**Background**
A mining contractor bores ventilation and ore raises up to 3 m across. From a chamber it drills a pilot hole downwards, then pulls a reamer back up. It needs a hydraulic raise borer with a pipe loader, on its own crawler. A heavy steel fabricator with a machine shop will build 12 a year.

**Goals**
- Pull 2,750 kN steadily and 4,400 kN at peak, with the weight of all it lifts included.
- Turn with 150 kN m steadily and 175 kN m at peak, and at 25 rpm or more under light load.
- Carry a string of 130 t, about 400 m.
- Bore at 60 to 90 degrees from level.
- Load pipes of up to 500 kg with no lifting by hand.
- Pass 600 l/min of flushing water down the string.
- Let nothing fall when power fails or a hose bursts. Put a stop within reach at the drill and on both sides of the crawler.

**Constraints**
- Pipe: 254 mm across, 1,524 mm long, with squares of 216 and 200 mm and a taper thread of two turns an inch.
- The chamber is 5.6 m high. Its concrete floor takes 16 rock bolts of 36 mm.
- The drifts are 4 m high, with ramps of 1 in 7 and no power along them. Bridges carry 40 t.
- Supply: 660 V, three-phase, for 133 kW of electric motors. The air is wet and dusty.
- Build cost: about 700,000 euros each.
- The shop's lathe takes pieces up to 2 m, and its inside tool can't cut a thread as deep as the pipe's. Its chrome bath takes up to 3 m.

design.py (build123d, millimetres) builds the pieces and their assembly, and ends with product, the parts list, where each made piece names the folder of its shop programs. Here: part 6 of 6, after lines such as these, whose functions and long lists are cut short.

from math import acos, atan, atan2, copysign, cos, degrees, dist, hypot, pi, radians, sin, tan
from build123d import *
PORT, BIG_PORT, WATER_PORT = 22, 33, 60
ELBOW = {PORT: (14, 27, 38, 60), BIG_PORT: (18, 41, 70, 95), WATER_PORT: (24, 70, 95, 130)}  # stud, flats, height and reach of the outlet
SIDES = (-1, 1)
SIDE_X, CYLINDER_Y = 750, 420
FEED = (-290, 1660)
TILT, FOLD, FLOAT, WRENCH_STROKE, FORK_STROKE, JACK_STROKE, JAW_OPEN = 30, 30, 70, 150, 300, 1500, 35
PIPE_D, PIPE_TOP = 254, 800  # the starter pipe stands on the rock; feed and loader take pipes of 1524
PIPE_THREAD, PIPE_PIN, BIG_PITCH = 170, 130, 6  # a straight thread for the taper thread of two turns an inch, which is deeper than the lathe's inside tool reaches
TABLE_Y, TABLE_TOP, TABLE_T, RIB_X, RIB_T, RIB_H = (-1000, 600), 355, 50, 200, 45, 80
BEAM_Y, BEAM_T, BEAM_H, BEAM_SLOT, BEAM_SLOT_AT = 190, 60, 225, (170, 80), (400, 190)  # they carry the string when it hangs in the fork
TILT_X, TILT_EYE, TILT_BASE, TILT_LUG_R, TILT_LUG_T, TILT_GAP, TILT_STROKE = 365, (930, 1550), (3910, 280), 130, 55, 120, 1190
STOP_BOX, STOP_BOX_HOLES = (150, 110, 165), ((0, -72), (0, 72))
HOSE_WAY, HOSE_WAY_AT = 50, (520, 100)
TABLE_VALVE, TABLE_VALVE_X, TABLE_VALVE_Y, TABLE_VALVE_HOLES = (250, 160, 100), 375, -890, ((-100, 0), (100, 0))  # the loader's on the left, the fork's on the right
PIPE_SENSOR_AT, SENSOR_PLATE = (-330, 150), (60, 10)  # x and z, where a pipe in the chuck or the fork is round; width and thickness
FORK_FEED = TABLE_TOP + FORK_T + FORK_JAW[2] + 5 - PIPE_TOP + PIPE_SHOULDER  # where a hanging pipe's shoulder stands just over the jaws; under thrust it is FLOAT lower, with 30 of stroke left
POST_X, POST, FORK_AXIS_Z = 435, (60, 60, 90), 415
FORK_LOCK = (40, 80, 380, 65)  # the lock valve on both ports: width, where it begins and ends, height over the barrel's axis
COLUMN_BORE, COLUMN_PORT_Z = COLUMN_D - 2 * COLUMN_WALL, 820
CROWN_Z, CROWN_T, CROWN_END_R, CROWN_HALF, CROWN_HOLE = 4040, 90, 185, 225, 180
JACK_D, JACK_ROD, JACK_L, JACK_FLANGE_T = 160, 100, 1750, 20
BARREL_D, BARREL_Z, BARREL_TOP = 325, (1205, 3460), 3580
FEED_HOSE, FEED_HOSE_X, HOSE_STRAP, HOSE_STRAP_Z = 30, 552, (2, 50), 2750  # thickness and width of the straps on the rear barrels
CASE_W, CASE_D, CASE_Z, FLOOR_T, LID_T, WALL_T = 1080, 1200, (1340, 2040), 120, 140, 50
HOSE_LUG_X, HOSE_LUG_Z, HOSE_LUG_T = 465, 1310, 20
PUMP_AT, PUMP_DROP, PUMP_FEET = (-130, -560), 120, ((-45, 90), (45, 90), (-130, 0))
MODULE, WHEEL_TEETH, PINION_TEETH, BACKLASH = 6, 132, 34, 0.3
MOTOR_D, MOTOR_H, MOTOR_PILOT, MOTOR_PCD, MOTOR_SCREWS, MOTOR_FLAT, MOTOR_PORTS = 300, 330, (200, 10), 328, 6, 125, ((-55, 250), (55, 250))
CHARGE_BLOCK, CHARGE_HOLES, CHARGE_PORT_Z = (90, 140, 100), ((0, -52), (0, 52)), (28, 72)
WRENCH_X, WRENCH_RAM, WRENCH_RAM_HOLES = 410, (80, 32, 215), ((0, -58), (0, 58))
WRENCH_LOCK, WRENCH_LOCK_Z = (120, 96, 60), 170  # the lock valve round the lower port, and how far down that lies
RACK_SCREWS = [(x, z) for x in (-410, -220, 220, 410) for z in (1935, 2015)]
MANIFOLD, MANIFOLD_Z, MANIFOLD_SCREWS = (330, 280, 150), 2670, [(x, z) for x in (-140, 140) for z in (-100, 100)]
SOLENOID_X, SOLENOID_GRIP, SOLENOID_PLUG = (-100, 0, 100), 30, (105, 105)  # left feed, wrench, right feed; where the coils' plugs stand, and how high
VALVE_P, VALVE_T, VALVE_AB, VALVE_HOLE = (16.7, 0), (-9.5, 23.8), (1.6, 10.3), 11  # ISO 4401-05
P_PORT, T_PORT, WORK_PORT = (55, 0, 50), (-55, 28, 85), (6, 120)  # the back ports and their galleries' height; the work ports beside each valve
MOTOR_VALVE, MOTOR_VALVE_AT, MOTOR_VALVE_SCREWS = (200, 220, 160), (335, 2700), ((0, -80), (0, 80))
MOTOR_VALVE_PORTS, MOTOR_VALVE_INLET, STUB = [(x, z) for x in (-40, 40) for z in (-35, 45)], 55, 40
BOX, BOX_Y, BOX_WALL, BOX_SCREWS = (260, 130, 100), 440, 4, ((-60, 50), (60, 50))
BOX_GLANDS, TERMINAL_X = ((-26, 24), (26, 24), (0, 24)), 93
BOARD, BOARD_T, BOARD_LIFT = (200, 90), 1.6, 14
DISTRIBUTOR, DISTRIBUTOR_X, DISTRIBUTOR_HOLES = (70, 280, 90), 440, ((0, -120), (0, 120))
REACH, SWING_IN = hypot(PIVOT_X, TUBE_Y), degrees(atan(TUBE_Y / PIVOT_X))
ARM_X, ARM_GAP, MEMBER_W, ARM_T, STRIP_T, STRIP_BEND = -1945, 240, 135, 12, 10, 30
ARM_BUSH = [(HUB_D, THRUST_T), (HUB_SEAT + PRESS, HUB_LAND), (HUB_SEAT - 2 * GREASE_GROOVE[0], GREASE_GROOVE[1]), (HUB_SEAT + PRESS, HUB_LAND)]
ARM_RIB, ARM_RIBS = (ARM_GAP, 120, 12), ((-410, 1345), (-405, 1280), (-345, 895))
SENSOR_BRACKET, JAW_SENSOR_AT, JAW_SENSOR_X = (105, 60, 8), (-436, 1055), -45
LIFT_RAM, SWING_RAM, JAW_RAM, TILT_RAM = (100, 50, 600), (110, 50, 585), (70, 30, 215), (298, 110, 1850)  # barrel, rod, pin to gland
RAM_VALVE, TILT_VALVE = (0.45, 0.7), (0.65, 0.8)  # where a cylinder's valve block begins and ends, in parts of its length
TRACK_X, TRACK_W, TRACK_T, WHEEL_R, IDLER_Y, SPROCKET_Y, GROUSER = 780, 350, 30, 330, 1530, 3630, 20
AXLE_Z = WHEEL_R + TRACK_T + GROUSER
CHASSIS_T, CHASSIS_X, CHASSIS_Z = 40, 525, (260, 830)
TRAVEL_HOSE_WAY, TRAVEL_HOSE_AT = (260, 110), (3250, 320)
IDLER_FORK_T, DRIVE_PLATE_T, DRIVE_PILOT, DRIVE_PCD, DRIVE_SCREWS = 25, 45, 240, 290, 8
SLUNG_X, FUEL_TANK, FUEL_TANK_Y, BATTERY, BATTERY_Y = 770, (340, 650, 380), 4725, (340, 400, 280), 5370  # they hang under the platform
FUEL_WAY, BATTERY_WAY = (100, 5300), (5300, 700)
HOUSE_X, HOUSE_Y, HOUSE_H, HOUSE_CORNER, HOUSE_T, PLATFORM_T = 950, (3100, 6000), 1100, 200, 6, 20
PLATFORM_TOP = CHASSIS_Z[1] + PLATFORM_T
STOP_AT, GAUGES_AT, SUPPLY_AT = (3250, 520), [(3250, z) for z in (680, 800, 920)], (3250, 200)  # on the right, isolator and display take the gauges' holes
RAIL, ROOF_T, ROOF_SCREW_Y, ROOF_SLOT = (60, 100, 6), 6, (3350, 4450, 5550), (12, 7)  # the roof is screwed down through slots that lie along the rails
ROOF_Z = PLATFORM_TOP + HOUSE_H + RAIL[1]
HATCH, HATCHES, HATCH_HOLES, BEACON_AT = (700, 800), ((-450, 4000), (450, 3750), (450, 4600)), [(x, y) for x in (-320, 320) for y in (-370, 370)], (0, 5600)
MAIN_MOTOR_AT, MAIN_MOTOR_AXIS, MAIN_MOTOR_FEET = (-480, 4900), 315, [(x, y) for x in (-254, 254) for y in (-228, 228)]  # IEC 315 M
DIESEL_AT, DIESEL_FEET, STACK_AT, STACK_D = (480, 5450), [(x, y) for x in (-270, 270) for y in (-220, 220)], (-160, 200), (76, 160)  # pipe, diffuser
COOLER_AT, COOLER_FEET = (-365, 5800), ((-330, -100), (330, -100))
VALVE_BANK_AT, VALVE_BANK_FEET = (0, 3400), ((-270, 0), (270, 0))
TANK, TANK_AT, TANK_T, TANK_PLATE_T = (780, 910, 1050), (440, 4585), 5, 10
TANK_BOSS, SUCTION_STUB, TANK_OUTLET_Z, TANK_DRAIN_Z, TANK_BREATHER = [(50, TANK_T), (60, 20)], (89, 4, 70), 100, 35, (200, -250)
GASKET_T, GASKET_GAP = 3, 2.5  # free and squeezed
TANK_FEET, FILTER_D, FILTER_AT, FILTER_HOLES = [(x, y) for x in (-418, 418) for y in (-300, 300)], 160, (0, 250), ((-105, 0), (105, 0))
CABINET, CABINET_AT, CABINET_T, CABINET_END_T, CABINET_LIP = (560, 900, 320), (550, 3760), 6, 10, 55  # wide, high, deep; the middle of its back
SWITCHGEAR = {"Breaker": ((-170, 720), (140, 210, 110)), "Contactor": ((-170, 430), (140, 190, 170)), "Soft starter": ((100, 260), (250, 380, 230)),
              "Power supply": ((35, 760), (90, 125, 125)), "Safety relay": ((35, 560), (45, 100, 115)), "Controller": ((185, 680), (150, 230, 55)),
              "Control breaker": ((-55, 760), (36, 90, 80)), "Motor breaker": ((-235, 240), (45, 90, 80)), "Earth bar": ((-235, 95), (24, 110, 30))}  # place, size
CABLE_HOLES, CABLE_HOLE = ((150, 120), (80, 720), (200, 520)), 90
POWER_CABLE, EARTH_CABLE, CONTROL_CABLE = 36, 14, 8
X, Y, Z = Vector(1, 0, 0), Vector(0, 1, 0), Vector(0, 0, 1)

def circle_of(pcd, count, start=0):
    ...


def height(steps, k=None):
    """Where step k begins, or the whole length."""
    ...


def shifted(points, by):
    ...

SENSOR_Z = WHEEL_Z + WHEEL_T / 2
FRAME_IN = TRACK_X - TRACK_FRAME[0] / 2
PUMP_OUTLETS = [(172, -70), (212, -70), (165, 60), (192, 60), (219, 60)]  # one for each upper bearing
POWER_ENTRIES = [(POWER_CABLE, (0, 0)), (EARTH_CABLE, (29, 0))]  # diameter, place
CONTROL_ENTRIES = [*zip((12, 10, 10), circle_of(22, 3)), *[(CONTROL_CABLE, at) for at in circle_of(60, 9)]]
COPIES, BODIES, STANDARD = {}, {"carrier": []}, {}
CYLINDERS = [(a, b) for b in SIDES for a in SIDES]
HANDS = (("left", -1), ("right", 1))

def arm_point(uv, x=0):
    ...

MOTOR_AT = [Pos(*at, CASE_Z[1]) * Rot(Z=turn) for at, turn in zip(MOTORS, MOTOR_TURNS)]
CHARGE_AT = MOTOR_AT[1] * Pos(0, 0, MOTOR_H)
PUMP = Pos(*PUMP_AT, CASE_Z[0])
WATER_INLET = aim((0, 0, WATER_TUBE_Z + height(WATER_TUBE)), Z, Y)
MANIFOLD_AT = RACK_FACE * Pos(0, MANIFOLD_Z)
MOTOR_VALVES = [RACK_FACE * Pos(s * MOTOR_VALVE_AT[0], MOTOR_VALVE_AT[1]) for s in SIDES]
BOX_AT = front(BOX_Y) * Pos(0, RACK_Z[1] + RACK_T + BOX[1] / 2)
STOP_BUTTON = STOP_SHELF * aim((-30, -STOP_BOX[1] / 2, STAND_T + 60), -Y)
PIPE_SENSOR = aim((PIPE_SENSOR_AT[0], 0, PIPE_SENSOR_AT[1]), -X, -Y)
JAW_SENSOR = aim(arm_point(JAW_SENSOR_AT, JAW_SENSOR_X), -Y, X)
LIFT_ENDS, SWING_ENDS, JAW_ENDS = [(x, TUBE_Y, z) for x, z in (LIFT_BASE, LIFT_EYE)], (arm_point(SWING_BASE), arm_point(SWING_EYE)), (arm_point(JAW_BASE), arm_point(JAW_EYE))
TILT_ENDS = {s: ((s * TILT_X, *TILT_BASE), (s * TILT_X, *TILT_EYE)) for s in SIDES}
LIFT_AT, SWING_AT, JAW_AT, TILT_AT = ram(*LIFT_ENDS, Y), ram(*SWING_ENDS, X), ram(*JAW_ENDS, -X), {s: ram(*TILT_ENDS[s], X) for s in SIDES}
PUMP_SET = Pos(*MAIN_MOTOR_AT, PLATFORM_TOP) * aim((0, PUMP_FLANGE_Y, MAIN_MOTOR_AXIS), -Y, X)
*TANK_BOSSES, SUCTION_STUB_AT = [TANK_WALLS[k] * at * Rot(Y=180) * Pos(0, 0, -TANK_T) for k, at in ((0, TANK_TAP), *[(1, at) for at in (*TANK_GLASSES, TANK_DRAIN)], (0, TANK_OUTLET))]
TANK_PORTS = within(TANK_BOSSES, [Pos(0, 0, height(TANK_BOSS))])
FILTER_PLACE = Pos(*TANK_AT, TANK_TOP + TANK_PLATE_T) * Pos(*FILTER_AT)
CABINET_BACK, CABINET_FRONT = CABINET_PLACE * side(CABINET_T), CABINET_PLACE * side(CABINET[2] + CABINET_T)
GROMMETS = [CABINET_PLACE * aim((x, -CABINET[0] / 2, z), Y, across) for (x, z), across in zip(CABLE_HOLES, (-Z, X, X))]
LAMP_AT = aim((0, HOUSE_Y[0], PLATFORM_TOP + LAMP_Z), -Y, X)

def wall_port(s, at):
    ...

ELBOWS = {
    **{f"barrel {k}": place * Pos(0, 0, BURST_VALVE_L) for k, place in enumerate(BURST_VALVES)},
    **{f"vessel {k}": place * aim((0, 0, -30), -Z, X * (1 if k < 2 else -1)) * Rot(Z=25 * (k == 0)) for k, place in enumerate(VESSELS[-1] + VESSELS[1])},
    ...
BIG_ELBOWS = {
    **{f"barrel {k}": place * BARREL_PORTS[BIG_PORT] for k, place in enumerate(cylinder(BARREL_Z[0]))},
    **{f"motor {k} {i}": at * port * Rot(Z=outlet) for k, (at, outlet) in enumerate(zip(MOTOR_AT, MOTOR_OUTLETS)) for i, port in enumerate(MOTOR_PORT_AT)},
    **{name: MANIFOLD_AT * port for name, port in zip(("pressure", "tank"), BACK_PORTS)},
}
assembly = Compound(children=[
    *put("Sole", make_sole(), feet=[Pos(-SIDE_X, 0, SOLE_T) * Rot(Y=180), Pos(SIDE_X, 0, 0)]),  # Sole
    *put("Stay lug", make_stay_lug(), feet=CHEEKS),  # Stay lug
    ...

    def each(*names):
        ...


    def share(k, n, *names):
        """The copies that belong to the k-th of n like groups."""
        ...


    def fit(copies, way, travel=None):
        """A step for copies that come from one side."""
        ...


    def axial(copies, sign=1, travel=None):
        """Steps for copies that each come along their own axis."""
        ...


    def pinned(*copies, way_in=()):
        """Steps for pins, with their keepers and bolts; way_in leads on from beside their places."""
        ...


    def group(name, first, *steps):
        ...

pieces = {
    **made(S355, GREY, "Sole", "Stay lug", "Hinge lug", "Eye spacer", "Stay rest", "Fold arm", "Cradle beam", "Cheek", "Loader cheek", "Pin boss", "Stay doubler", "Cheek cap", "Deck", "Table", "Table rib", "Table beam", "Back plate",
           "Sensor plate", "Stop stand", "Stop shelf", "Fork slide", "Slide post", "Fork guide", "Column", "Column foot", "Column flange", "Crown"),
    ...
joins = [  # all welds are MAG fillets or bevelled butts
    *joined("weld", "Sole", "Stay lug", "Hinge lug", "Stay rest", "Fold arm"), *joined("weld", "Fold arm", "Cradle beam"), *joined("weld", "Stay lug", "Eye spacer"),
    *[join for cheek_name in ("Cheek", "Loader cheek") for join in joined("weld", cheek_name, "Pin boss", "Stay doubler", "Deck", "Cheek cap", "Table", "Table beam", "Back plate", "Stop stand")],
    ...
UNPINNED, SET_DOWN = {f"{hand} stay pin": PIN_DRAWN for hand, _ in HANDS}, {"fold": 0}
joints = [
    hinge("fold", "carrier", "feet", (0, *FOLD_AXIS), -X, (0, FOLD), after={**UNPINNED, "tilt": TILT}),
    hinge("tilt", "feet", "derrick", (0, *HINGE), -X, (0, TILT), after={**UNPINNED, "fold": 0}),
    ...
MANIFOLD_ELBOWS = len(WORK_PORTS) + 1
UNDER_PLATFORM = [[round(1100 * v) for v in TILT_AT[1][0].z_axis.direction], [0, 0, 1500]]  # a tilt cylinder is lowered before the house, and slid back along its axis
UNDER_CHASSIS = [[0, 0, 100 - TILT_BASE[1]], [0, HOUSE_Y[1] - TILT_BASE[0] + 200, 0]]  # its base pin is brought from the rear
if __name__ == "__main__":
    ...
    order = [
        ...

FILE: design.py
        group("head", "Case floor", fit("Floor ring", Z), fit("Case side", Z), fit("Case front", -Y), fit("Case rear", Y), fit(share(0, 2, "Lower wing", "Upper wing"), -X), fit(share(1, 2, "Lower wing", "Upper wing"), X),
              *axial("Guide bush"), *axial("Wiper"), *axial("Retainer"), *axial("Retainer screw"),
              fit(["@gear"], Z, 700), *[fit([f"@pinion {k}"], Z, 520) for k in range(4)], fit(each("Guide bearing inner", "Guide bearing outer"), -Z, 120), fit(["@nose"], -Z, 110), *axial("Nose screw"),
              fit("Dowel", Z), fit("Lid", Z, 250), *axial(each("Lid bolt", "Filling coupling", "Drain plug") + ["Breather-1"] + each("Grease nipple")[:4]), fit(["Lip seal-2"], Z, 50),
              fit(["@sleeve"], -Z, 720), fit(["@float"], Z, 270), *axial("Lock screw", 1, 170), fit("Swivel cover", Z), fit("Water tube", Z), *axial(each("Swivel cover screw", "Water tube screw")), fit("Water elbow", Z),
              *[fit(share(k, 4, "Motor case", "Motor rotor"), Z, 120) for k in range(4)], *axial(each("Motor screw", "Rotor screw"), 1, MOTOR_H + 60), *axial(each("Plug")[3:-1]),
              *[step for k in range(4) for step in axial(each("Large elbow")[4 + 2 * k:6 + 2 * k], 1, 30)], fit("Charging block", Z), *axial("Charging block screw"), fit("Distributor", Z), *axial("Distributor screw"),
              fit(each("Pump motor", "Oil pump"), -Z), *axial("Pump screw"), fit(each("Wrench barrel", "Wrench rod"), -Z), *axial("Wrench barrel screw"), fit(["@yoke"], -Z, 520), *axial("Wrench rod bolt"),
              fit(each("Hose lug", "Name plate", "Mark plate"), -Y), *axial(each("Hose lug screw", "Plate screw", "Speed sensor") + each("Sight glass")[:2]),
              fit(["@rack"], Y, 350), *axial(each("Rack bolt")[:len(RACK_SCREWS)]),
              *[fit([f"@cylinder {k}"], Y * b, 400) for k, (_, b) in enumerate(CYLINDERS)], fit(share(0, 2, "Barrel clamp"), -Y), fit(share(1, 2, "Barrel clamp"), Y), *axial("Clamp screw"),
              fit(["@left shelf"], -Y, 50), fit(["@right shelf"], -Y, 50), *axial("Shelf screw"), fit(each("Left accumulator", "Right accumulator"), Z),
              *axial(each("Elbow")[:-MANIFOLD_ELBOWS], 1, 15), *axial(each("Large elbow")[-3:-1]), {"put": each("Hose strap"), "in_place": "tied"},
              *[fit([f"@column {k}"], Z, 1700) for k in range(2)], fit("Drill pipe", -Z, 200)),
        group("bracket", "Bracket base", fit("Bracket side", -X)),
        group("tube", "Loader tube", fit("Tube root", X), fit("Tube cap", -X, 30), *axial("Pivot bush")),
        group("lug hub", "Lug hub", fit("Swing ear", Y), fit("Lift ear", -Z)),
        group("lever", "Lever hub", fit(["Jaw lever-1"], -X, 100), fit(["Jaw lever-2"], X, 100)),
        *[group(f"member {k}", share(k, 2, "Arm back"), fit(share(2 * k, 4, "Arm side"), -X), fit(share(k, 2, "Arm front"), X), fit(share(2 * k + 1, 4, "Arm side"), X), fit(share(k, 2, "Arm hub"), X)) for k in range(2)],
        group("arm", ["@member 0"], fit(each("Arm tube", "Arm rib", "Arm tie", "Slotted tie", "Sensor bracket") + each("Pin spacer")[::2], X), fit(["@member 1"], X, 50), fit(each("Pin spacer")[1::2], -Y, 200),
              fit(["Jaw bush-1"], -X), fit(["Jaw bush-2"], X), *axial(each("Jaw sensor") + each("Grease nipple")[4:]),
              *[{"put": [bush], "path": [[-s * height(ARM_BUSH), 0, 0], [0, 0, -300]]} for bush, s in zip(each("Arm bush"), SIDES)], fit(each("Jaw barrel", "Jaw rod"), Y, 500), fit(["@lever"], Y, 200), fit("Jaw shaft", X), fit(share(0, 2, "Moving jaw", "Fixed jaw"), -X, 60), fit(share(1, 2, "Moving jaw", "Fixed jaw"), X, 60),
              *axial("Fixed jaw bolt"), fit(each("Spring pin")[::3], -Z, 110), fit(each("Spring pin")[1:3], Z, 110), *axial("Jaw pad", 1, 60), *axial("Jaw pad screw"),
              fit(["@lug hub"], -Z, 250), fit(["@tube"], X, 550), *pinned("Hub pin-1"), fit(each("Swing barrel", "Swing rod"), Y, 700), *pinned("Arm pin-1", "Arm pin-2"), *pinned("Rod pin-2"), *pinned("Rod pin-3")),
        group("tank", "Tank floor", fit("Suction wall", Z), fit("Tank wall", Z), fit("Baffle", Z, TANK[2]), *axial(each("Tank boss", "Suction stub", "Manhole ring")), fit("Tank top", Z), fit("Filter", Z), *axial("Filter screw"),
              fit("Manhole gasket", X), fit("Manhole cover", X), *axial(each("Manhole bolt") + each("Sight glass")[2:] + [each(name)[-1] for name in ("Large elbow", "Plug", "Breather")])),
        group("cabinet", "Cabinet shell", fit("Cabinet base", -Z), fit("Cabinet top", Z), {"put": each("Grommet", "Control grommet"), "in_place": "opened"}, fit(each(*SWITCHGEAR), X, 330), *axial("Switchgear screw"),
              fit("Cabinet gasket", X)),
        group("motor", "Main motor", *axial("Pump set"), *axial("Pump set bolt")),
        group("carrier", ["Chassis plate-1"], fit(each("Cross beam", "Tilt beam", "Bearer"), X, 200), fit(["Chassis plate-2"], X, 200), fit("Tilt lug", -Y, 200), fit("Fold stop", -Z), fit(["Track frame-1"], -X), fit(["Track frame-2"], X),
              fit("Idler fork", -Y), fit("Tension block", Z), fit("Drive plate", Y), fit("Platform", Z), fit("Side wall", Z), fit("Front wall", Z), fit("Rear wall", Z), fit("Side rail", Z), fit(each("Front rail", "Rear rail"), Z), fit("Corner rail", Z),
              {"put": each("Edge trim"), "in_place": "opened"},
              *[fit(share(k, 2, "Travel motor", "Travel hub"), X * s, 120) for k, s in enumerate(SIDES)], *axial("Travel motor bolt", 1, 250),
              {"put": each("Tilt barrel", "Tilt rod"), "path": UNDER_PLATFORM}, *pinned(*each("Tilt pin")[:2], way_in=UNDER_CHASSIS), *axial("Sprocket", 1, 170), *axial("Sprocket bolt"),
              fit(["@feet"], -Y, 300), *pinned(*each("Fold pin")),
              *[{"put": share(k, 2, "Idler", "Idler axle"), "path": [[0, -140, 0], [0, 0, 900]]} for k in range(2)], *[{"put": [f"@set screw {k}"], "path": [[0, 100, 0], [0, 0, 900]]} for k in range(4)],
              *axial("Roller", 1, 20), *axial("Roller bolt"), fit(["Track-1"], -X), fit(["Track-2"], X), fit(each("Fuel tank", "Battery box"), -Z, 50), *axial("Box bolt"),
              fit(["@motor"], Z, 1250), fit(["@tank"], Z, 1700), fit(["@cabinet"], Z, 1250), fit(each("Diesel", "Cooler", "Valve bank"), Z, 1250), *axial(each("Unit bolt", "Tank bolt"), 1, 1200),
              *[{"put": each("Cabinet bolt")[k::2], "path": [[0, 0, 40], [0, s * 36.5, 0], [0, 0, 1200]]} for k, s in enumerate(SIDES)],
              *[{"put": share(k, 2, "Main motor bolt"), "path": [[0, 0, 62], [s * 110, 0, 0], [0, 0, 1200]]} for k, s in enumerate(SIDES)],
              fit("Cabinet door", Z, 1250), *axial("Cabinet door screw"), fit("Roof", Z, 100), fit(each("Hatch", "Beacon"), Z), *axial("Door"),
              *axial(each("Cover screw", "Latch", "Gauge", "Isolator", "Display", "Work lamp", "Supply socket", "Water coupling") + each("Stop button")[1:]), *axial("Inlet screw")),
        {"put": ["@carrier"]},
        fit(["@frame"], Z, 1100), *pinned(*each("Hinge pin")), *axial("Stay pin", -1), *pinned(*each("Tilt pin")[2:]),
        fit(["@head"], Z, 1900), *pinned(*each("Frame pin")[2:]), fit("Crown", Z), fit(each("Jack barrel", "Jack rod"), Z), *axial("Crown bolt"),
        fit(["@bracket"], -X, 50), *axial("Bracket bolt"), fit(["@arm"], -X, 350), *pinned("Pivot pin-1"), fit(each("Lift barrel", "Lift rod"), -Z, 200), *pinned("Lift pin-1", "Rod pin-1"),
    ]

    show, rams = [], {**SET_DOWN, "tilt": 0, "lift": 0, "swing": 0, "jaws": 0}

    for seconds, move in (
        (0.3, UNPINNED), (0.5, {"tilt": TILT}), (0.5, {"fold": FOLD}), (0.4, {"left track": 180, "right track": 180}),
        (0.5, {"fold": 0}), (0.5, {"tilt": 0}), (0.2, {"left stay pin": 0, "right stay pin": 0}),
        (1.2, {"left jack": 600, "right jack": 600, "rotation": 720, "feed": FEED[1], "swing": 90, "jaws": JAW_OPEN}),
        (0.6, {"swing": 0, "wrench": -WRENCH_STROKE}), (0.8, {"lift": 90, "wrench": 0}), (0.6, {"swing": SWING_IN, "feed": 1100}),
        (0.3, {"jaws": 0}), (0.3, {"jaws": JAW_OPEN, "float": FLOAT}), (0.5, {"swing": 0, "float": 0}), (0.7, {"lift": 0}),
        (1.3, {"feed": FEED[0], "float": FLOAT, "rotation": 1440}), (0.2, {"feed": FORK_FEED, "float": 0}), (0.4, {"fork": FORK_STROKE}),
    ):
        rams = {name: move.get(name, value) for name, value in rams.items()}
        show.append({"move": {**rams, **move}, "seconds": seconds})

    def run(d, *way, finish="black rubber"):
        """A hose or cable along points and ends (an Axis); a body's name holds for what follows it."""
        through, body = [], "head"
        for at in way:
            if isinstance(at, str):
                body = at
            else:
                through.append([body, *[[round(v, 2) for v in part] for part in ((at.position, at.direction) if isinstance(at, Axis) else (at,))]])
        return {"d": d, "finish": finish, "through": through}

    def outlet(place, port=PORT):
        return (place * Pos(ELBOW[port][3], 0, ELBOW[port][2])).x_axis

    def beside(k, pitch, *points):
        """The k-th way of a bunch that runs along points."""
        return [Vector(p) + Vector(pitch) * k for p in points]

    SMALL, LARGE = {name: outlet(at) for name, at in ELBOWS.items()}, {name: outlet(at, BIG_PORT) for name, at in BIG_ELBOWS.items()}
    BANK_FRONT, BANK_BACK, BANK_Z = VALVE_BANK_AT[1] - 110, VALVE_BANK_AT[1] + 110, PLATFORM_TOP + 50
    BUNDLE = [Axis((650, 800, 2250), (1, 0, -0.35)), (1540, 820, 1935), "carrier", (2250, 1150, 1700), (2050, 2150, 1450), Axis((700, 2700, 1330), (-1, 0.25, 0))]

    def bundled(k):
        """Inside the sleeve, from behind the rack to the front of the power pack: five hoses round the tank line (None), and at half steps the thin ones between them."""
        off = Vector(0, 0 if k is None else 47 if k % 1 else 33, 0).rotate(Axis.X, 60 * (k or 0))
        return [at if isinstance(at, str) else Axis(at.position + off, at.direction) if isinstance(at, Axis) else Vector(at) + off for at in BUNDLE]

    def to_bank(column, row):
        """Through the front wall to a port of the valve bank."""
        return [Axis((28 * column, HOUSE_Y[0], BANK_Z + 60 + 70 * row), (0, 1, -0.15 * (row + 1))), Axis((45 * column, BANK_FRONT, BANK_Z + 40 * row), Y)]

    def slack(k):
        """A loop at the right, for tilt and fold."""
        return [*beside(k, (0, 0, -45), (1250, 760, 980)), "carrier", *beside(k, (40, -30, -105), (2100, 800, 900)), *beside(k, (30, 40, -70), (2350, 1400, 620)), *beside(k, (0, 45, 0), (1150, 2300, 960)), *beside(k, (0, 35, 0), (TILT_X + 100, 2650, 1130))]

    def gear_end(name, way, across=0, out=60):
        """Leaves the side of a unit in the cabinet."""
        (y, z), (w, h, _) = SWITCHGEAR[name]
        return Axis((CABINET_BACK * Pos(y + way.Y * w / 2 + way.Z * across, z + way.Z * h / 2 + way.Y * across, out)).position, way)

    def cabinet_hole(k, entry=0):
        return (GROMMETS[k] * Pos(*(CONTROL_ENTRIES if k == 2 else POWER_ENTRIES)[entry][1])).z_axis

    def to_controller(entry, across):
        return [TO_RELAY[1], cabinet_hole(2, entry), (730, 3730, 1495), (640, 3810, 1520 - across / 2), gear_end("Controller", -Y, across, 25).reverse()]

    def from_board(s, gland, off=0):
        """From a terminal of the valve board out through a gland of its box."""
        y, z = BOX_GLANDS[gland]
        return [Axis((BOX_AT * Pos(s * (TERMINAL_X + 4), y + off, BOARD_LIFT + 8)).position, X * s), *[Axis((BOX_AT * Pos(s * x, y + off, z)).position, X * s) for x in (BOX[0] / 2 - 8, BOX[0] / 2 + 22)]]

    def ram_port(place, size, x, end):
        """Leaves the end of a cylinder's valve block that looks to its base (-1) or to its rod (1)."""
        return Axis((place * Pos(x, size[0] / 2 + 22, RAM_VALVE[end > 0] * size[2])).position, place.z_axis.direction * end)

    def to_table_valve(s, k):
        """Into the back of the loader's block (-1) or of the fork's (1)."""
        return Axis((s * TABLE_VALVE_X - 100 + 22 * k, TABLE_VALVE_Y + TABLE_VALVE[1] / 2, TABLE_TOP - TABLE_T - 60), -Y)

    def below_valve(s, x, y):
        return Axis((s * (TABLE_VALVE_X + x), TABLE_VALVE_Y + y, TABLE_TOP - TABLE_T - TABLE_VALVE[2]), -Z)

    def under_cheek(k):
        """The loader's hoses pass between the left sole and its cheeks."""
        way = [Vector(p) + Vector(0, 20 * (k % 3), 20 * (k // 3)) for p in ((-1340, -820, 150), (-1080, -680, 85), (-900, -655, 75), (-600, -655, 75))]
        return ["derrick", *way, (22 * k - 105 - TABLE_VALVE_X, -690, 200), to_table_valve(-1, k)]

    def down_arm(k):
        """From between the arm's members, in a loop under the tube."""
        u, x = -20 * (k // 3), 50 + 20 * (k % 3)
        return ["arm", arm_point((-85 + u, 215), x), arm_point((-140 + u, 100), x), arm_point((-150 + u, -50), x),
                "tube", *beside(k, (10, 0, 10), (-1890, -930, 190), (-1750, -890, 40), (-1570, -850, 55)), *under_cheek(k)]

    def across_back(z):
        """From the left of the frame to its right, over the back plate."""
        return [(-930, 620, z + 70), *[Axis((s * 600, 615, z), X) for s in SIDES], (950, 640, z + 90)]

    def distributor_port(s, y, z):
        """Into a distributor from the spindle's side."""
        return Axis((s * (DISTRIBUTOR_X - DISTRIBUTOR[0] / 2), y, CASE_Z[1] + z), X * s)

    def under_crown(s, i):
        """From a front motor to its valve. With the head up the crown comes down to the motors' tops, so all hoses cross below these."""
        return [(s * (270 + 80 * i), 70, 2190 + 30 * i), (s * (410 + 45 * i), 230, 2320), (s * (370 + 55 * i), 265, 2520), (s * (300 + 80 * i), 280, 2680), MOTOR_PORT[s][1 + 2 * i]]

    MOTOR_PORT = {s: [Axis((at * Pos(s * x, z, MOTOR_VALVE[2] + STUB)).position, Y) for x, z in MOTOR_VALVE_PORTS] for s, at in zip(SIDES, MOTOR_VALVES)}
    TO_RELAY, EARTH = [(330, 3200, 1380), (680, 3340, 1380)], "#a9bf2b plastic"
    RAM_LEADS = ((16, -20), (6, 0), (16, 20))  # two hoses and the position sensor's cable: diameter, place

    def wrench_port(s, way, down):
        return Axis(Vector(s * WRENCH_X, 0, CASE_Z[0] - down) + way * (WRENCH_LOCK[1] if down == WRENCH_LOCK_Z else WRENCH_RAM[0]) / 2, way)

    def drain(k, s):
        """Leaves the top of a motor's case."""
        return Axis((MOTOR_AT[k] * Pos(s * 70, 0, MOTOR_H)).position, Z)

    def from_pump(k):
        return Axis((PUMP * Pos(*PUMP_OUTLETS[k], 15 - PUMP_DROP)).position, Y * PUMP_OUTLETS[k][1])

    def up_to_diesel(k):
        """Through the platform to the engine's side."""
        x, y = shifted(circle_of(22, 3, 120), FUEL_WAY)[k]
        return [Axis((x, y, CHASSIS_Z[1] + PLATFORM_T / 2), Z), Axis((DIESEL_AT[0] - 190, y, PLATFORM_TOP + 260 - 50 * k), X)]

    def on_face(name, across, up):
        """Leaves the front of a unit in the cabinet."""
        (y, z), (_, _, d) = SWITCHGEAR[name]
        return Axis((CABINET_BACK * Pos(y + across, z + up, d)).position, X)

    # 660 V, 200 A: supply socket, breaker with earth-leakage release, contactor, soft starter, pump motor 132 kW (140 A). Behind the contactor, through its
    #   own breaker, also the oil pump on the head (1 A); before it, through the control breaker, the power supply. Every mains cable has an earth core,
    #   which ends on the earth bar, as do the straps to the platform and to the cabinet's door.
    # 24 V, 20 A: power supply, safety relay, controller; from the controller with CAN the valve bank (tracks, tilt and fold, jacks, rotation; 8 A), the table's two
    #   blocks (fork, lift, swing, jaws; 4 A), the valve board on the head (5 A fuse) and the display; also the soft starter's run input, the diesel's fuel valve, beacon and lamp.
    # Valve board: six drivers of 1.2 A, three at a time, for the manifold's valves (feed left, wrench, feed right); inputs of the stroke and speed sensors.
    # Loader's block: inputs of the jaw sensor and of the sensors in the lift and swing cylinders. These read 0.1, or 0.7 at the pipe; with the tube raised,
    #   the controller slows the arm and stops it at SWING_IN.
    # It also takes the pipe sensor under the table. The tilt cylinders move only with the head run down and an echo from beyond 500; no echo blocks them too.
    # The three stop buttons open the safety relay, which drops the contactor and the controller's outputs; load-holding valves and track brakes then hold every axis.
    # The main pump's pressure lines are hoses of four spirals, for 38 MPa.
    # Oil: up to 280 l/min or 35 MPa to the four motors and 105 l/min or 32 MPa to the rest, within the motor's 132 kW by the pumps' power control; back through cooler
    #   and filter. With the spindle idle, the main pump tops the feed up to 200 l/min, under the relief of 32. The motors' cases drain to the tank.
    # Feed: two cross hoses keep one pressure in the left and right cylinders. If a hose bursts, the valves in the four barrels' upper ports shut, and the head stays.
    # For tramming the diesel's pump feeds the valve bank, and its battery the 24 V; that changeover isn't drawn
    cables = [
        # accumulators and lubrication
        run(22, SMALL["vessel 0"], (-640, -770, 1715), (-335, -720, 1685), (-85, -690, 1790), (-10, -660, 2075), (50, -580, 2340), SMALL["charge 1"].reverse()),
        run(22, SMALL["vessel 1"], (-480, -700, 1710), (-270, -680, 1590), (-55, -665, 1705), (25, -645, 2080), (85, -580, 2300), SMALL["charge 0"].reverse()),
        run(22, SMALL["vessel 2"], (570, -700, 1840), (475, -680, 2000), (490, -590, 2300), (490, -440, 2470), SMALL["charge 2"].reverse()),
        run(14, SMALL["lid 0"], (-275, -650, 1750), (-300, -665, 1465), (-255, -700, 1285), (-130, -730, 1215), (10, -700, 1230), from_pump(0).reverse()),
        run(14, SMALL["lid 1"], (225, -650, 1770), (100, -655, 1590), (40, -690, 1400), (70, -720, 1275), from_pump(1).reverse()),
        *[run(12, from_pump(k), *way, (s * x, -250, 1312), (s * x, 100, 1318), (s * x, 590, 1315), (s * x, 665, 1450), *beyond, SMALL[end].reverse()) for k, s, x, way, beyond, end in (
            (2, -1, 315, [(-60, -410, 1290)], [], "lid 3"), (3, 1, 315, [(130, -410, 1290)], [(130, 670, 1900), (-50, 650, 2090), (-70, 520, 2105)], "pilot"), (4, 1, 340, [(170, -430, 1290)], [], "lid 2"))],
        run(22, SMALL["sump"], (330, -520, 1280), (370, -545, 1200), (270, -560, 1135), SMALL["pump"].reverse()),
        # feed and wrench
        *[run(FEED_HOSE, SMALL[f"barrel {k}"], *[Axis((a * FEED_HOSE_X, b * CYLINDER_Y, z), -Z) for z in (3000, HOSE_STRAP_Z - 50)], (a * 530, b * 330, 2400), (a * 490, b * 130, 2290),
              Axis((a * DISTRIBUTOR_X, b * 45, CASE_Z[1] + DISTRIBUTOR[2]), -Z)) for k, (a, b) in enumerate(CYLINDERS)],
        *[run(34, LARGE[f"barrel {k}"], (a * 1100 + 55, b * 410, 1680), (a * 1140 + 90, b * 350, 1900), (a * 1060 + 50, b * 250, 2100), (a * SIDE_X, b * 197, 2170), (a * 600, b * 135, 2110),
              Axis((a * (DISTRIBUTOR_X + DISTRIBUTOR[0] / 2), b * 90, CASE_Z[1] + 45), X * -a)) for k, (a, b) in enumerate(CYLINDERS)],
        *[run(26, SMALL[f"valve {1 + s} {e}"], *([(s * 150, 320, 2820), (s * 90, 285, 2480)] if e > 0 else [(s * 70, 330, 2420)]), (s * (90 + 15 * e), 200, 2310), (s * 220, 40 - 40 * e, 2150),
              distributor_port(s, -40 * e, 45)) for s in SIDES for e in SIDES],
        *[run(26, distributor_port(-1, -90, z).reverse(), *[(x, -100, CASE_Z[1] + z + up) for x, up in ((-270, 60), (0, 190), (270, 60))], distributor_port(1, -90, z)) for z in (25, 65)],
        run(18, SMALL["gallery"], (200, 330, 2640), (170, 270, 2450), (150, 170, 2330), (130, -190, 2320), (140, -320, 2400), Axis((CHARGE_AT * Pos(-CHARGE_BLOCK[0] / 2, 30, 50)).position, X)),
        run(18, SMALL["valve 1 1"], (10, 690, 2830), (40, 745, 2500), (220, 720, 2000), (390, 700, 1420), (WRENCH_X, 520, 1295), wrench_port(1, Y, 50).reverse()),
        run(18, SMALL["valve 1 -1"], (20, 650, 2470), (240, 695, 2000), (425, 690, 1400), (WRENCH_X + 25, 520, 1250), wrench_port(1, Y, 170).reverse()),
        run(18, wrench_port(-1, Y, 50), (-380, 250, 1285), (0, 400, 1280), (370, 250, 1265), wrench_port(1, Y, 75).reverse()),
        run(18, wrench_port(-1, -Y, 170), (-440, -330, 1255), (-HOSE_LUG_X, -520, 1270), (-445, -555, 1130), (-340, -540, 1025), (-100, -525, 980), (195, -525, 1015), (410, -545, 1110),
            (HOSE_LUG_X, -520, 1270), (440, -330, 1255), wrench_port(1, -Y, 170).reverse()),
        # motors
        *[run(32, LARGE[f"motor 0 {i}"], (-125 - 35 * i, -200 + 50 * i, 2150 + 30 * i), *under_crown(-1, i)) for i in range(2)],
        *[run(32, LARGE[f"motor 1 {i}"], (80 - 30 * i, -535 - 55 * i, 2150 - 45 * i), (45 - 65 * i, -380, 2105), (130 - 50 * i, -150 - 40 * i, 2145 + 35 * i), *under_crown(1, i)) for i in range(2)],
        *[run(32, LARGE[f"motor {k} {i}"], (s * (160 + 50 * near), 310 - 40 * near, 2480), (s * (250 + 80 * near), 290, 2610), MOTOR_PORT[s][2 * near]) for k, s in ((2, 1), (3, -1)) for i, near in enumerate((s < 0, s > 0))],
        *[run(12, drain(a, 1), *[(x, y, z) for y, z in ((-300, 2410), (-170, 2330), (170, 2330), (320, 2410))], drain(b, -1).reverse()) for a, b, x in ((0, 3, -420), (1, 2, 440))],
        # from the head to the power pack
        run(110, *BUNDLE, finish="#6f7378 rubber"),
        *[run(32, Axis((s * MOTOR_VALVE_AT[0] + e * MOTOR_VALVE_INLET, CASE_D / 2 - 30, MOTOR_VALVE_AT[1] - MOTOR_VALVE[1] / 2 - STUB), -Z), (s * MOTOR_VALVE_AT[0] + e * MOTOR_VALVE_INLET, 640, 2400),
              *([(-100, 790, 2330 + 20 * e)] if s < 0 else []), *bundled(k), (150, 2900, 1300), *to_bank(k - 1.5, 3)) for k, (s, e) in enumerate(CYLINDERS)],
        run(32, LARGE["pressure"], (120, 720, 2440), (400, 790, 2330), *bundled(4), (170, 2900, 1300), *to_bank(2.5, 3)),
        run(32, LARGE["tank"], (0, 790, 2440), (300, 820, 2340), *bundled(None), (190, 2900, 1300), *to_bank(3.5, 3)),
        *[run(12, drain(k, 1), *way, *bundled(k + 0.5), (120, 2900, 1380), (60, HOUSE_Y[0], 1420), (200, 3700, 1850), (400, 4150, 1985), Axis((FILTER_PLACE * Pos(12 * s, -FILTER_D / 2, 70)).position, Y))
          for k, s, way in ((2, 1, [(300, 520, 2440), (340, 700, 2400)]), (3, -1, [(-300, 520, 2440), (-240, 700, 2380), (200, 850, 2300)]))],
        run(66, outlet(WATER_INLET, WATER_PORT), (-10, 600, 2210), (-30, 980, 1950), (-30, 1300, 1200), "carrier", (-30, 1780, 400), (-50, 2130, 590), (-80, 2550, 750), (-100, 2780, 1230),
            Axis((-100, HOUSE_Y[0], 1385), Y), (-420, 3250, 1260), Axis((24 - HOUSE_X, SUPPLY_AT[0], PLATFORM_TOP + SUPPLY_AT[1]), -X)),
        run(10, *from_board(1, 2), (330, 400, 2990), (450, 680, 2900), (500, 790, 2450), *bundled(0.5), (200, 2900, 1380), (100, HOUSE_Y[0], 1400), TO_RELAY[0], *to_controller(1, 0)),
        run(12, Axis((PUMP * Pos(20, 40, -PUMP_DROP - 95)).position, Y), (-200, -495, 1170), (-320, -380, 1290), (-335, 100, 1305), (-300, 620, 1310), (-100, 760, 1800), (300, 800, 2230), *bundled(1.5), (200, 2900, 1360),
            (100, HOUSE_Y[0], 1380), *TO_RELAY, cabinet_hole(2), (780, 3540, 1250), on_face("Motor breaker", 0, 0).reverse()),
        # valve coils and sensors
        *[run(6, *from_board(s, gland, 3.1 * e), (s * 200, 360, 2950), (s * 165, 280, 2900), (x + s * 35, 270, MANIFOLD_Z + 20 + SOLENOID_PLUG[0] * e),
              Axis((MANIFOLD_AT * Pos(x, SOLENOID_PLUG[0] * e, MANIFOLD[2] + SOLENOID_PLUG[1])).position, Y)) for x, s, gland in zip(SOLENOID_X, (-1, -1, 1), (0, 1, 0)) for e in SIDES],
        run(10, *from_board(-1, 2), (-330, 320, 2930), (-490, 300, 2580), (-510, 190, 2340), (-515, -190, 2340), (-520, -370, 2560), (-555, -470, 2910), (-515, -475, 3130), (-530, -480, 3450), (-580, -445, 3635),
            Axis((42 - SIDE_X, -CYLINDER_Y, BARREL_TOP + 90), -X)),
        run(6, *from_board(1, 1), (230, 450, 2980), (200, 660, 2900), (100, 690, 2000), (20, 720, 1700), Axis((0, CASE_D / 2 + 40, SENSOR_Z), -Y)),
        # loader and fork
        *[run(d, "swing_barrel", ram_port(SWING_AT[0], SWING_RAM, x, 1), *down_arm(k)) for k, (d, x) in enumerate(RAM_LEADS)],
        *[run(14, "jaw_barrel", Axis((JAW_AT[0] * Pos(-JAW_RAM[0] / 3, JAW_RAM[0] / 2 + 25, sum(RAM_VALVE) / 2 * JAW_RAM[2] + 12 * e)).position, X), "arm", arm_point((-262 + 12 * e, 990), 85), arm_point((-235 + 12 * e, 750), 85), *down_arm(k + 3)) for k, e in enumerate(SIDES)],
        run(6, "arm", (JAW_SENSOR * Pos(0, 0, SENSOR_BRACKET[2] + 30)).z_axis, arm_point((-480, 980), -55), Axis(arm_point(ARM_RIBS[2], -ARM_GAP / 4), -Z), arm_point((-260, 860), -80), arm_point((-205, 830), 0), arm_point((-200, 740), 88), *down_arm(5)),
        run(6, "derrick", (PIPE_SENSOR * Pos(0, 0, SENSOR_PLATE[1] + 30)).z_axis, (-425, -80, 180), Axis((-390, -BEAM_Y, 215), -Y), (-335, -450, 235), to_table_valve(-1, 9)),
        *[run(d, "lift_barrel", ram_port(LIFT_AT[0], LIFT_RAM, x, -1), *under_cheek(k + 6)) for k, (d, x) in enumerate(RAM_LEADS)],
        *[run(14, "derrick", Axis((s * POST_X, HOSE_WAY_AT[1] + 130 * e, FORK_AXIS_Z + FORK_LOCK[3]), Z), (s * 480, HOSE_WAY_AT[1] + 70 * e, 565), *[Axis((s * HOSE_WAY_AT[0], HOSE_WAY_AT[1] + 10 * e, z), -Z) for z in (TABLE_TOP + 20, TABLE_TOP - TABLE_T - 10)],
              Axis((s * 455, -BEAM_Y, BEAM_SLOT_AT[1] + 10 * e), -Y), (200 + s * 220, -450, 150 + 10 * e), to_table_valve(1, 4 + k)) for k, (s, e) in enumerate(CYLINDERS)],
        *[run(d, "derrick", below_valve(1, -60, y), *[(x, TABLE_VALVE_Y + y, z) for x, z in ((220, 140), (0, 190), (-220, 140))], below_valve(-1, -60, y).reverse()) for d, y in ((22, -55), (22, -25), (8, 0))],
        *[run(d, "derrick", below_valve(1, 50 * k - 50, 40), *beside(k, (35, 0, 0), (330, -700, 80), (350, -350, 185), (350, -BEAM_Y, 190), (350, BEAM_Y, 190), (300, 560, 130)), "feet", *beside(k, (35, 0, 0), (200, 950, 80)),
              "carrier", *beside(k, (35, 0, 0), (100, 1550, 220), (70, 2000, 540), (70, 2550, 600), (90, 2800, 1000)), *end)
          for k, (d, end) in enumerate(((28, to_bank(3, 2)), (28, to_bank(4, 2)), (10, [(100, HOUSE_Y[0], 1360), TO_RELAY[0], *to_controller(2, 30)])))],
        # jacks, tilt and tracks
        *[run(16, "derrick", Axis((s * SIDE_X + 10 * e, -30, CROWN_Z + CROWN_T - JACK_L), -Z), Axis((s * SIDE_X + 10 * e, -30, 1000), -Z),
              *[Axis((s * (SIDE_X + r), r, COLUMN_PORT_Z + 10 * e), (s, 1, 0)) for r in (70, 110)], (s * 940, 300, 780 + 10 * e),
              *([(960, 620, 800 + 10 * e)] if s > 0 else across_back(620 + 10 * e)), *slack(k), (28 * k + 60, 2900, 1130), *to_bank(k - 1, 2)) for k, (s, e) in enumerate(CYLINDERS)],
        *[run(18, f"{hand}_tilt_barrel", Axis((TILT_AT[s][0] * Pos(-s * TILT_RAM[0] / 3, TILT_RAM[0] / 2 + 22, sum(TILT_VALVE) / 2 * TILT_RAM[2] - 25 * s * e)).position, X * -s),
              "carrier", (s * 135 + 14 * e, 2900, 985), *to_bank(s * 3.5 + e / 2, 0)) for hand, s in HANDS for e in SIDES],
        *[run(28, "carrier", Axis((s * (FRAME_IN - 78), SPROCKET_Y - DRIVE_PILOT / 2 + 1, AXLE_Z + 16 * e), -Y), (s * (FRAME_IN - 85), 3380, 345 + 16 * e), (s * (CHASSIS_X + CHASSIS_T / 2), TRAVEL_HOSE_AT[0] + 20, TRAVEL_HOSE_AT[1] + 16 * e),
              (s * TILT_X, 3180, 320 + 16 * e), (s * 130 + 12 * e, 3090, 440 + 16 * e * s), (s * 50 + 20 * e, 2950, 720), (s * 45 + 16 * e, 2940, 900), *to_bank(s * 1.5 + e / 2, 0)) for s in SIDES for e in SIDES],
        # power pack
        run(100, "carrier", (SUCTION_STUB_AT * Pos(0, 0, SUCTION_STUB[2])).z_axis, Axis((PUMP_SET * Pos(140, -60, 520)).position, -X)),
        run(38, "carrier", outlet(TANK_PORTS[0], BIG_PORT), (-30, 4900, 990), (70, 5095, 1035), Axis((DIESEL_AT[0] - 210, DIESEL_AT[1] - 345, PLATFORM_TOP + 200), X)),
        *[run(16, "carrier", Axis((COOLER_AT[0] + 240, COOLER_AT[1] - 130, PLATFORM_TOP + 500 + 30 * e), -Y), (-90, 5000, 1300 + 30 * e), (-70, 4000, 1300 + 30 * e), Axis((-20, BANK_BACK, BANK_Z + 110 + 15 * e), -Y)) for e in SIDES],
        *[run(38, "carrier", Axis((PUMP_SET * Pos(x, 40, z)).position, X), (-170 + 60 * k, 3680 + 150 * k, 1100), Axis((-170 + 90 * k, BANK_BACK, BANK_Z + 60), -Y)) for k, (x, z) in enumerate(((90, 690), (140, 520)))],
        run(38, "carrier", Axis((180, BANK_BACK, BANK_Z), Y), (0, 3900, 890), (-80, 4800, 890), Axis((-100, COOLER_AT[1] - 60, 980), Y)),
        run(38, "carrier", Axis((-100, COOLER_AT[1] - 60, 1680), -Y), (-70, 5150, 1880), (100, 4870, 1985), Axis((FILTER_PLACE * Pos(-FILTER_D / 2, 0, 70)).position, X)),
        run(28, "carrier", Axis((DIESEL_AT[0] - 210, DIESEL_AT[1] - 345, PLATFORM_TOP + 260), -X), (60, 5090, 1115), (0, 4850, 1120), (10, 3900, 1100), Axis((60, BANK_BACK, BANK_Z + 100), -Y)),
        *[run(6, "carrier", Axis((20 - HOUSE_X, y, PLATFORM_TOP + z), X), (-550, y - 30, PLATFORM_TOP + z - 150), Axis((25 * k - 180, VALVE_BANK_AT[1] - 60, PLATFORM_TOP + 200), -Z)) for k, (y, z) in enumerate(GAUGES_AT)],
        *[run(12, "carrier", Axis((s * (SLUNG_X - FUEL_TANK[0] / 2), 4900, 480), X * -s), (s * 300, 5000, 500), *up_to_diesel(k)) for k, s in enumerate(SIDES)],
        run(16, "carrier", Axis((SLUNG_X - BATTERY[0] / 2, *BATTERY_WAY), -X), (250, *BATTERY_WAY), *up_to_diesel(2)),
        run(POWER_CABLE, "carrier", Axis((HOUSE_X - 24, SUPPLY_AT[0], PLATFORM_TOP + SUPPLY_AT[1]), -X), (720, 3230, 1200), (630, 3290, 1500), cabinet_hole(1), gear_end("Breaker", -Y, 0, CABLE_HOLES[1][0] - CABINET_T).reverse()),
        run(30, "carrier", gear_end("Breaker", -Z), gear_end("Contactor", Z).reverse()),
        run(30, "carrier", gear_end("Contactor", -Z), gear_end("Soft starter", -Y, 70).reverse()),
        run(POWER_CABLE, "carrier", gear_end("Soft starter", -Y, 140, CABLE_HOLES[0][0] - CABINET_T), cabinet_hole(0).reverse(), (540, 3330, 1080), (330, 3500, 1350), (0, 4100, 1560), (-120, 4650, 1540),
            Axis((MAIN_MOTOR_AT[0] + 150, MAIN_MOTOR_AT[1] - 140, PLATFORM_TOP + MAIN_MOTOR_AXIS + 440), -X)),
        *[run(8, "carrier", gear_end(a, way), gear_end(b, -way).reverse()) for a, b, way in (
            ("Breaker", "Control breaker", Y), ("Control breaker", "Power supply", Y), ("Power supply", "Safety relay", -Z), ("Safety relay", "Contactor", -Y), ("Controller", "Soft starter", -Z))],
        run(8, "carrier", gear_end("Contactor", -Z, 55), gear_end("Motor breaker", Z).reverse()),
        run(8, "carrier", gear_end("Safety relay", Y, 20, 25), gear_end("Controller", -Y, 100, 25).reverse()),
        run(8, "carrier", Axis((DIESEL_AT[0] - 190, DIESEL_AT[1] - 280, PLATFORM_TOP + 480), -X), (30, 5090, 1380), (15, 4600, 1420), (30, 4000, 1420), (400, 3400, 1400), *to_controller(3, 60)),
        *[run(d, "carrier", on_face("Earth bar", 0, up), *way, finish=EARTH) for d, up, way in (
            (EARTH_CABLE, 20, [(790, 3560, 1100), (780, 3560, 1450), (705, 3530, 1565), cabinet_hole(1, 1).reverse(), (658, 3310, 1495), (745, 3265, 1205),
                               Axis((HOUSE_X - 24, SUPPLY_AT[0] + 26, PLATFORM_TOP + SUPPLY_AT[1]), X)]),
            (8, 0, [(780, 3570, 940), Axis((CABINET_FRONT * Pos(-180, 150, GASKET_GAP)).position, X)]),
            (EARTH_CABLE, -20, [(680, 3520, 940), cabinet_hole(0, 1).reverse(), Axis((710, 3380, PLATFORM_TOP), -Z)]))],
        run(8, "carrier", gear_end("Power supply", Y, -40, 25), gear_end("Controller", -Y, -40, 25).reverse()),
        run(8, "carrier", Axis((150, VALVE_BANK_AT[1] + 60, PLATFORM_TOP + 290), Z), (400, 3370, 1330), *to_controller(4, 45)),
        run(8, "carrier", Axis((*BEACON_AT, ROOF_Z + ROOF_T - 16), -Z), (-20, 5300, 1960), (-20, 4000, 1940), (540, 3330, 1600), *to_controller(5, -12)),
        run(8, "carrier", (wall_port(1, GAUGES_AT[1]) * Pos(0, 0, -20)).z_axis.reverse(), (760, 3250, 1540), *to_controller(6, -24)),
        run(8, "carrier", (LAMP_AT * Pos(0, 0, -20)).z_axis.reverse(), (300, 3220, 1700), *to_controller(7, 15)),
        run(8, "carrier", (wall_port(1, GAUGES_AT[0]) * Pos(0, 0, -20)).z_axis.reverse(), (780, 3300, 1450), cabinet_hole(2, 8), (790, 3580, 1500), on_face("Breaker", 0, 0).reverse()),
        *[run(8, body, start, *way, TO_RELAY[1], cabinet_hole(2, 9 + k), (740, 3660, 1420), gear_end("Safety relay", -Y, 15 * k - 35, 90).reverse()) for k, (body, start, way) in enumerate((
            ("derrick", (STOP_BUTTON * Pos(0, 0, -40)).z_axis.reverse(),
             [(STOP_BUTTON * Pos(0, 0, -STOP_BOX[1] - 20)).z_axis.reverse(), (-1070, 450, 980), *across_back(650), *slack(4), (200, 2900, 1220), (40, HOUSE_Y[0], 1380), TO_RELAY[0]]),
            ("carrier", Axis((40 - HOUSE_X, STOP_AT[0], PLATFORM_TOP + STOP_AT[1]), X), [TO_RELAY[0]]),
            ("carrier", Axis((HOUSE_X - 40, STOP_AT[0], PLATFORM_TOP + STOP_AT[1]), -X), [(740, 3240, 1375)])))],
    ]

    product = {
        "name": "Hydraulic raise borer with pipe loader, on its crawler",
        "yearly": 12,
        "pieces": pieces,
        "bodies": BODIES,
        "joins": joins,
        "joints": joints,
        "stops": [{"joint": "float", "at": 0, "between": ["Floating shaft-1", "Gear shaft-1"]}, {"joint": "float", "at": FLOAT, "between": ["Drive sleeve-1", "Gear shaft-1"]},
                  {"joint": "tilt", "at": TILT, "between": ["Lift lug-1", "Cradle beam-1"]}, {"joint": "fold", "at": 0, "between": ["Fold arm-1", "Fold stop-1"]}],
        "loops": [*[{"between": [f"{hand}_tilt_rod", "derrick"], "at": list(TILT_ENDS[s][1]), "axis": list(X)} for hand, s in HANDS],
                  {"between": ["lift_rod", "tube"], "at": list(LIFT_ENDS[1]), "axis": list(Y)},
                  {"between": ["swing_rod", "tube"], "at": list(SWING_ENDS[1]), "axis": list(X)},
                  {"between": ["jaw_rod", "jaws"], "at": list(JAW_ENDS[1]), "axis": list(X)}],
        "couples": [*[{"follows": f"pinion {k}", "drive": "rotation", "ratio": -WHEEL_TEETH / PINION_TEETH, "between": [f"Pinion shaft-{k}", "Bull gear-1"]} for k in range(1, 5)],
                    *[{"follows": f"{hand} idler", "drive": f"{hand} track", "between": [f"Idler-{k}", f"Sprocket-{k}"], "belt": f"Track-{k}"} for k, (hand, _) in enumerate(HANDS, 1)]],
        "followers": [{"joint": "socket", "between": ["Socket flange-1", "Cam roller-1"], "toward": -1}],

        "drives": [  # "by" names one of the motors or cylinders that share an axis, and a cylinder's "brake" is its load-holding valve
            # 4 x 2.5 l x 3.88 at 27.4 and 32 MPa: 7 rpm, 6 at full torque and 5 at its peak; at half their volume and in series 29 rpm, with a quarter of the torque
            {"joint": "rotation", "by": ["Motor case-1", "Motor rotor-1"], "rated": 150_000, "peak": 175_000, "speed": 174},
            {"joint": "feed", "by": ["Piston rod-1", "Barrel-1"], "rated": 2_750_000, "peak": 4_400_000, "speed": 17, "brake": True},  # pulling on four bores of 250 at 14 and 22.4 MPa; traversing on 200 l/min
            # the two tilt cylinders, 250/110, pull 2533 kN at the pump's 32 MPa and push as much at their relief's 26; 105 l/min draw them in at 22 mm/s
            {"joint": "tilt", "by": ["Tilt barrel-1", "Tilt rod-1"], "rated": 3_300_000, "peak": 3_300_000, "speed": 0.9, "brake": True},  # on a lever of 1309 or more
            {"joint": "fold", "by": ["Tilt barrel-2", "Tilt rod-2"], "rated": 2_210_000, "peak": 2_210_000, "speed": 1.4, "brake": True},  # the same two, on 873 or more
            {"joint": "wrench", "by": ["Wrench barrel-1", "Wrench rod-1"], "rated": 60_000, "peak": 74_000, "speed": 50, "brake": True},
            {"joint": "fork", "by": ["Fork barrel-1", "Fork rod-1"], "rated": 15_000, "peak": 18_600, "speed": 100, "brake": True},  # relieved at 5 MPa
            {"joint": "lift", "by": ["Lift barrel-1", "Lift rod-1"], "rated": 21_000, "peak": 21_000, "speed": 10, "brake": True},  # at 32 MPa
            {"joint": "swing", "by": ["Swing barrel-1", "Swing rod-1"], "rated": 17_000, "peak": 22_000, "speed": 15, "brake": True},  # relieved at 14 MPa
            {"joint": "jaws", "by": ["Jaw barrel-1", "Jaw rod-1"], "rated": 7_000, "peak": 7_800, "speed": 30, "brake": True},  # 29 kN on the pipe, which friction makes 3.6 times its weight
            *[{"joint": f"{hand} jack", "by": [f"Jack barrel-{k}", f"Jack rod-{k}"], "rated": 250_000, "peak": 390_000, "speed": 40, "brake": True} for k, (hand, _) in enumerate(HANDS, 1)],
            *[{"joint": f"{hand} track", "by": [f"Travel motor-{k}", f"Travel hub-{k}"], "rated": 20_000, "peak": 25_000, "speed": 85, "brake": True} for k, (hand, _) in enumerate(HANDS, 1)],
        ],
        "tools": [{"on": "Chuck-1", "at": [0, 0, PIPE_TOP], "payload_kg": 130_000},  # 400 m of pipe
                  {"on": "Fixed jaw-2", "at": list(arm_point((0, REACH))), "payload_kg": 500}],
        "cables": cables,
        "order": order,
        "show": show,
        "stands": False,
        "mounted": each("Sole"),
        "digs": each("Drill pipe"),
        "spec": {"grams": 30_000_000,  # a low round figure: the pieces add up to 33 t, and oil, fuel and hoses to about 1 more
                 "volts": 660, "watts": 133_000,
                 "loads": [{"in": "Barrel-1", "bar": 224}, {"in": "Manhole cover-1", "bar": 0.1}],  # the feed's relief valve; the head of oil in the vented tank
                 "flows": [*[{"of": "hydraulic oil", "bar": bar, "in": list((MANIFOLD_AT * Pos(*port[:2], 28)).position), "out": list((MANIFOLD_AT * Pos(*way, MANIFOLD[2] - 5)).position), "bore": 10}
                             for bar, port, way in ((320, P_PORT, VALVE_P), (20, T_PORT, VALVE_T))],  # between the manifold's back ports and its middle valve
                           {"of": "water", "bar": 10, "in": [0, 0, CASE_Z[1]], "out": [0, 0, PIPE_TOP + PIPE_PIN + 30], "bore": 48}]},  # flushing, down the spindle
    }
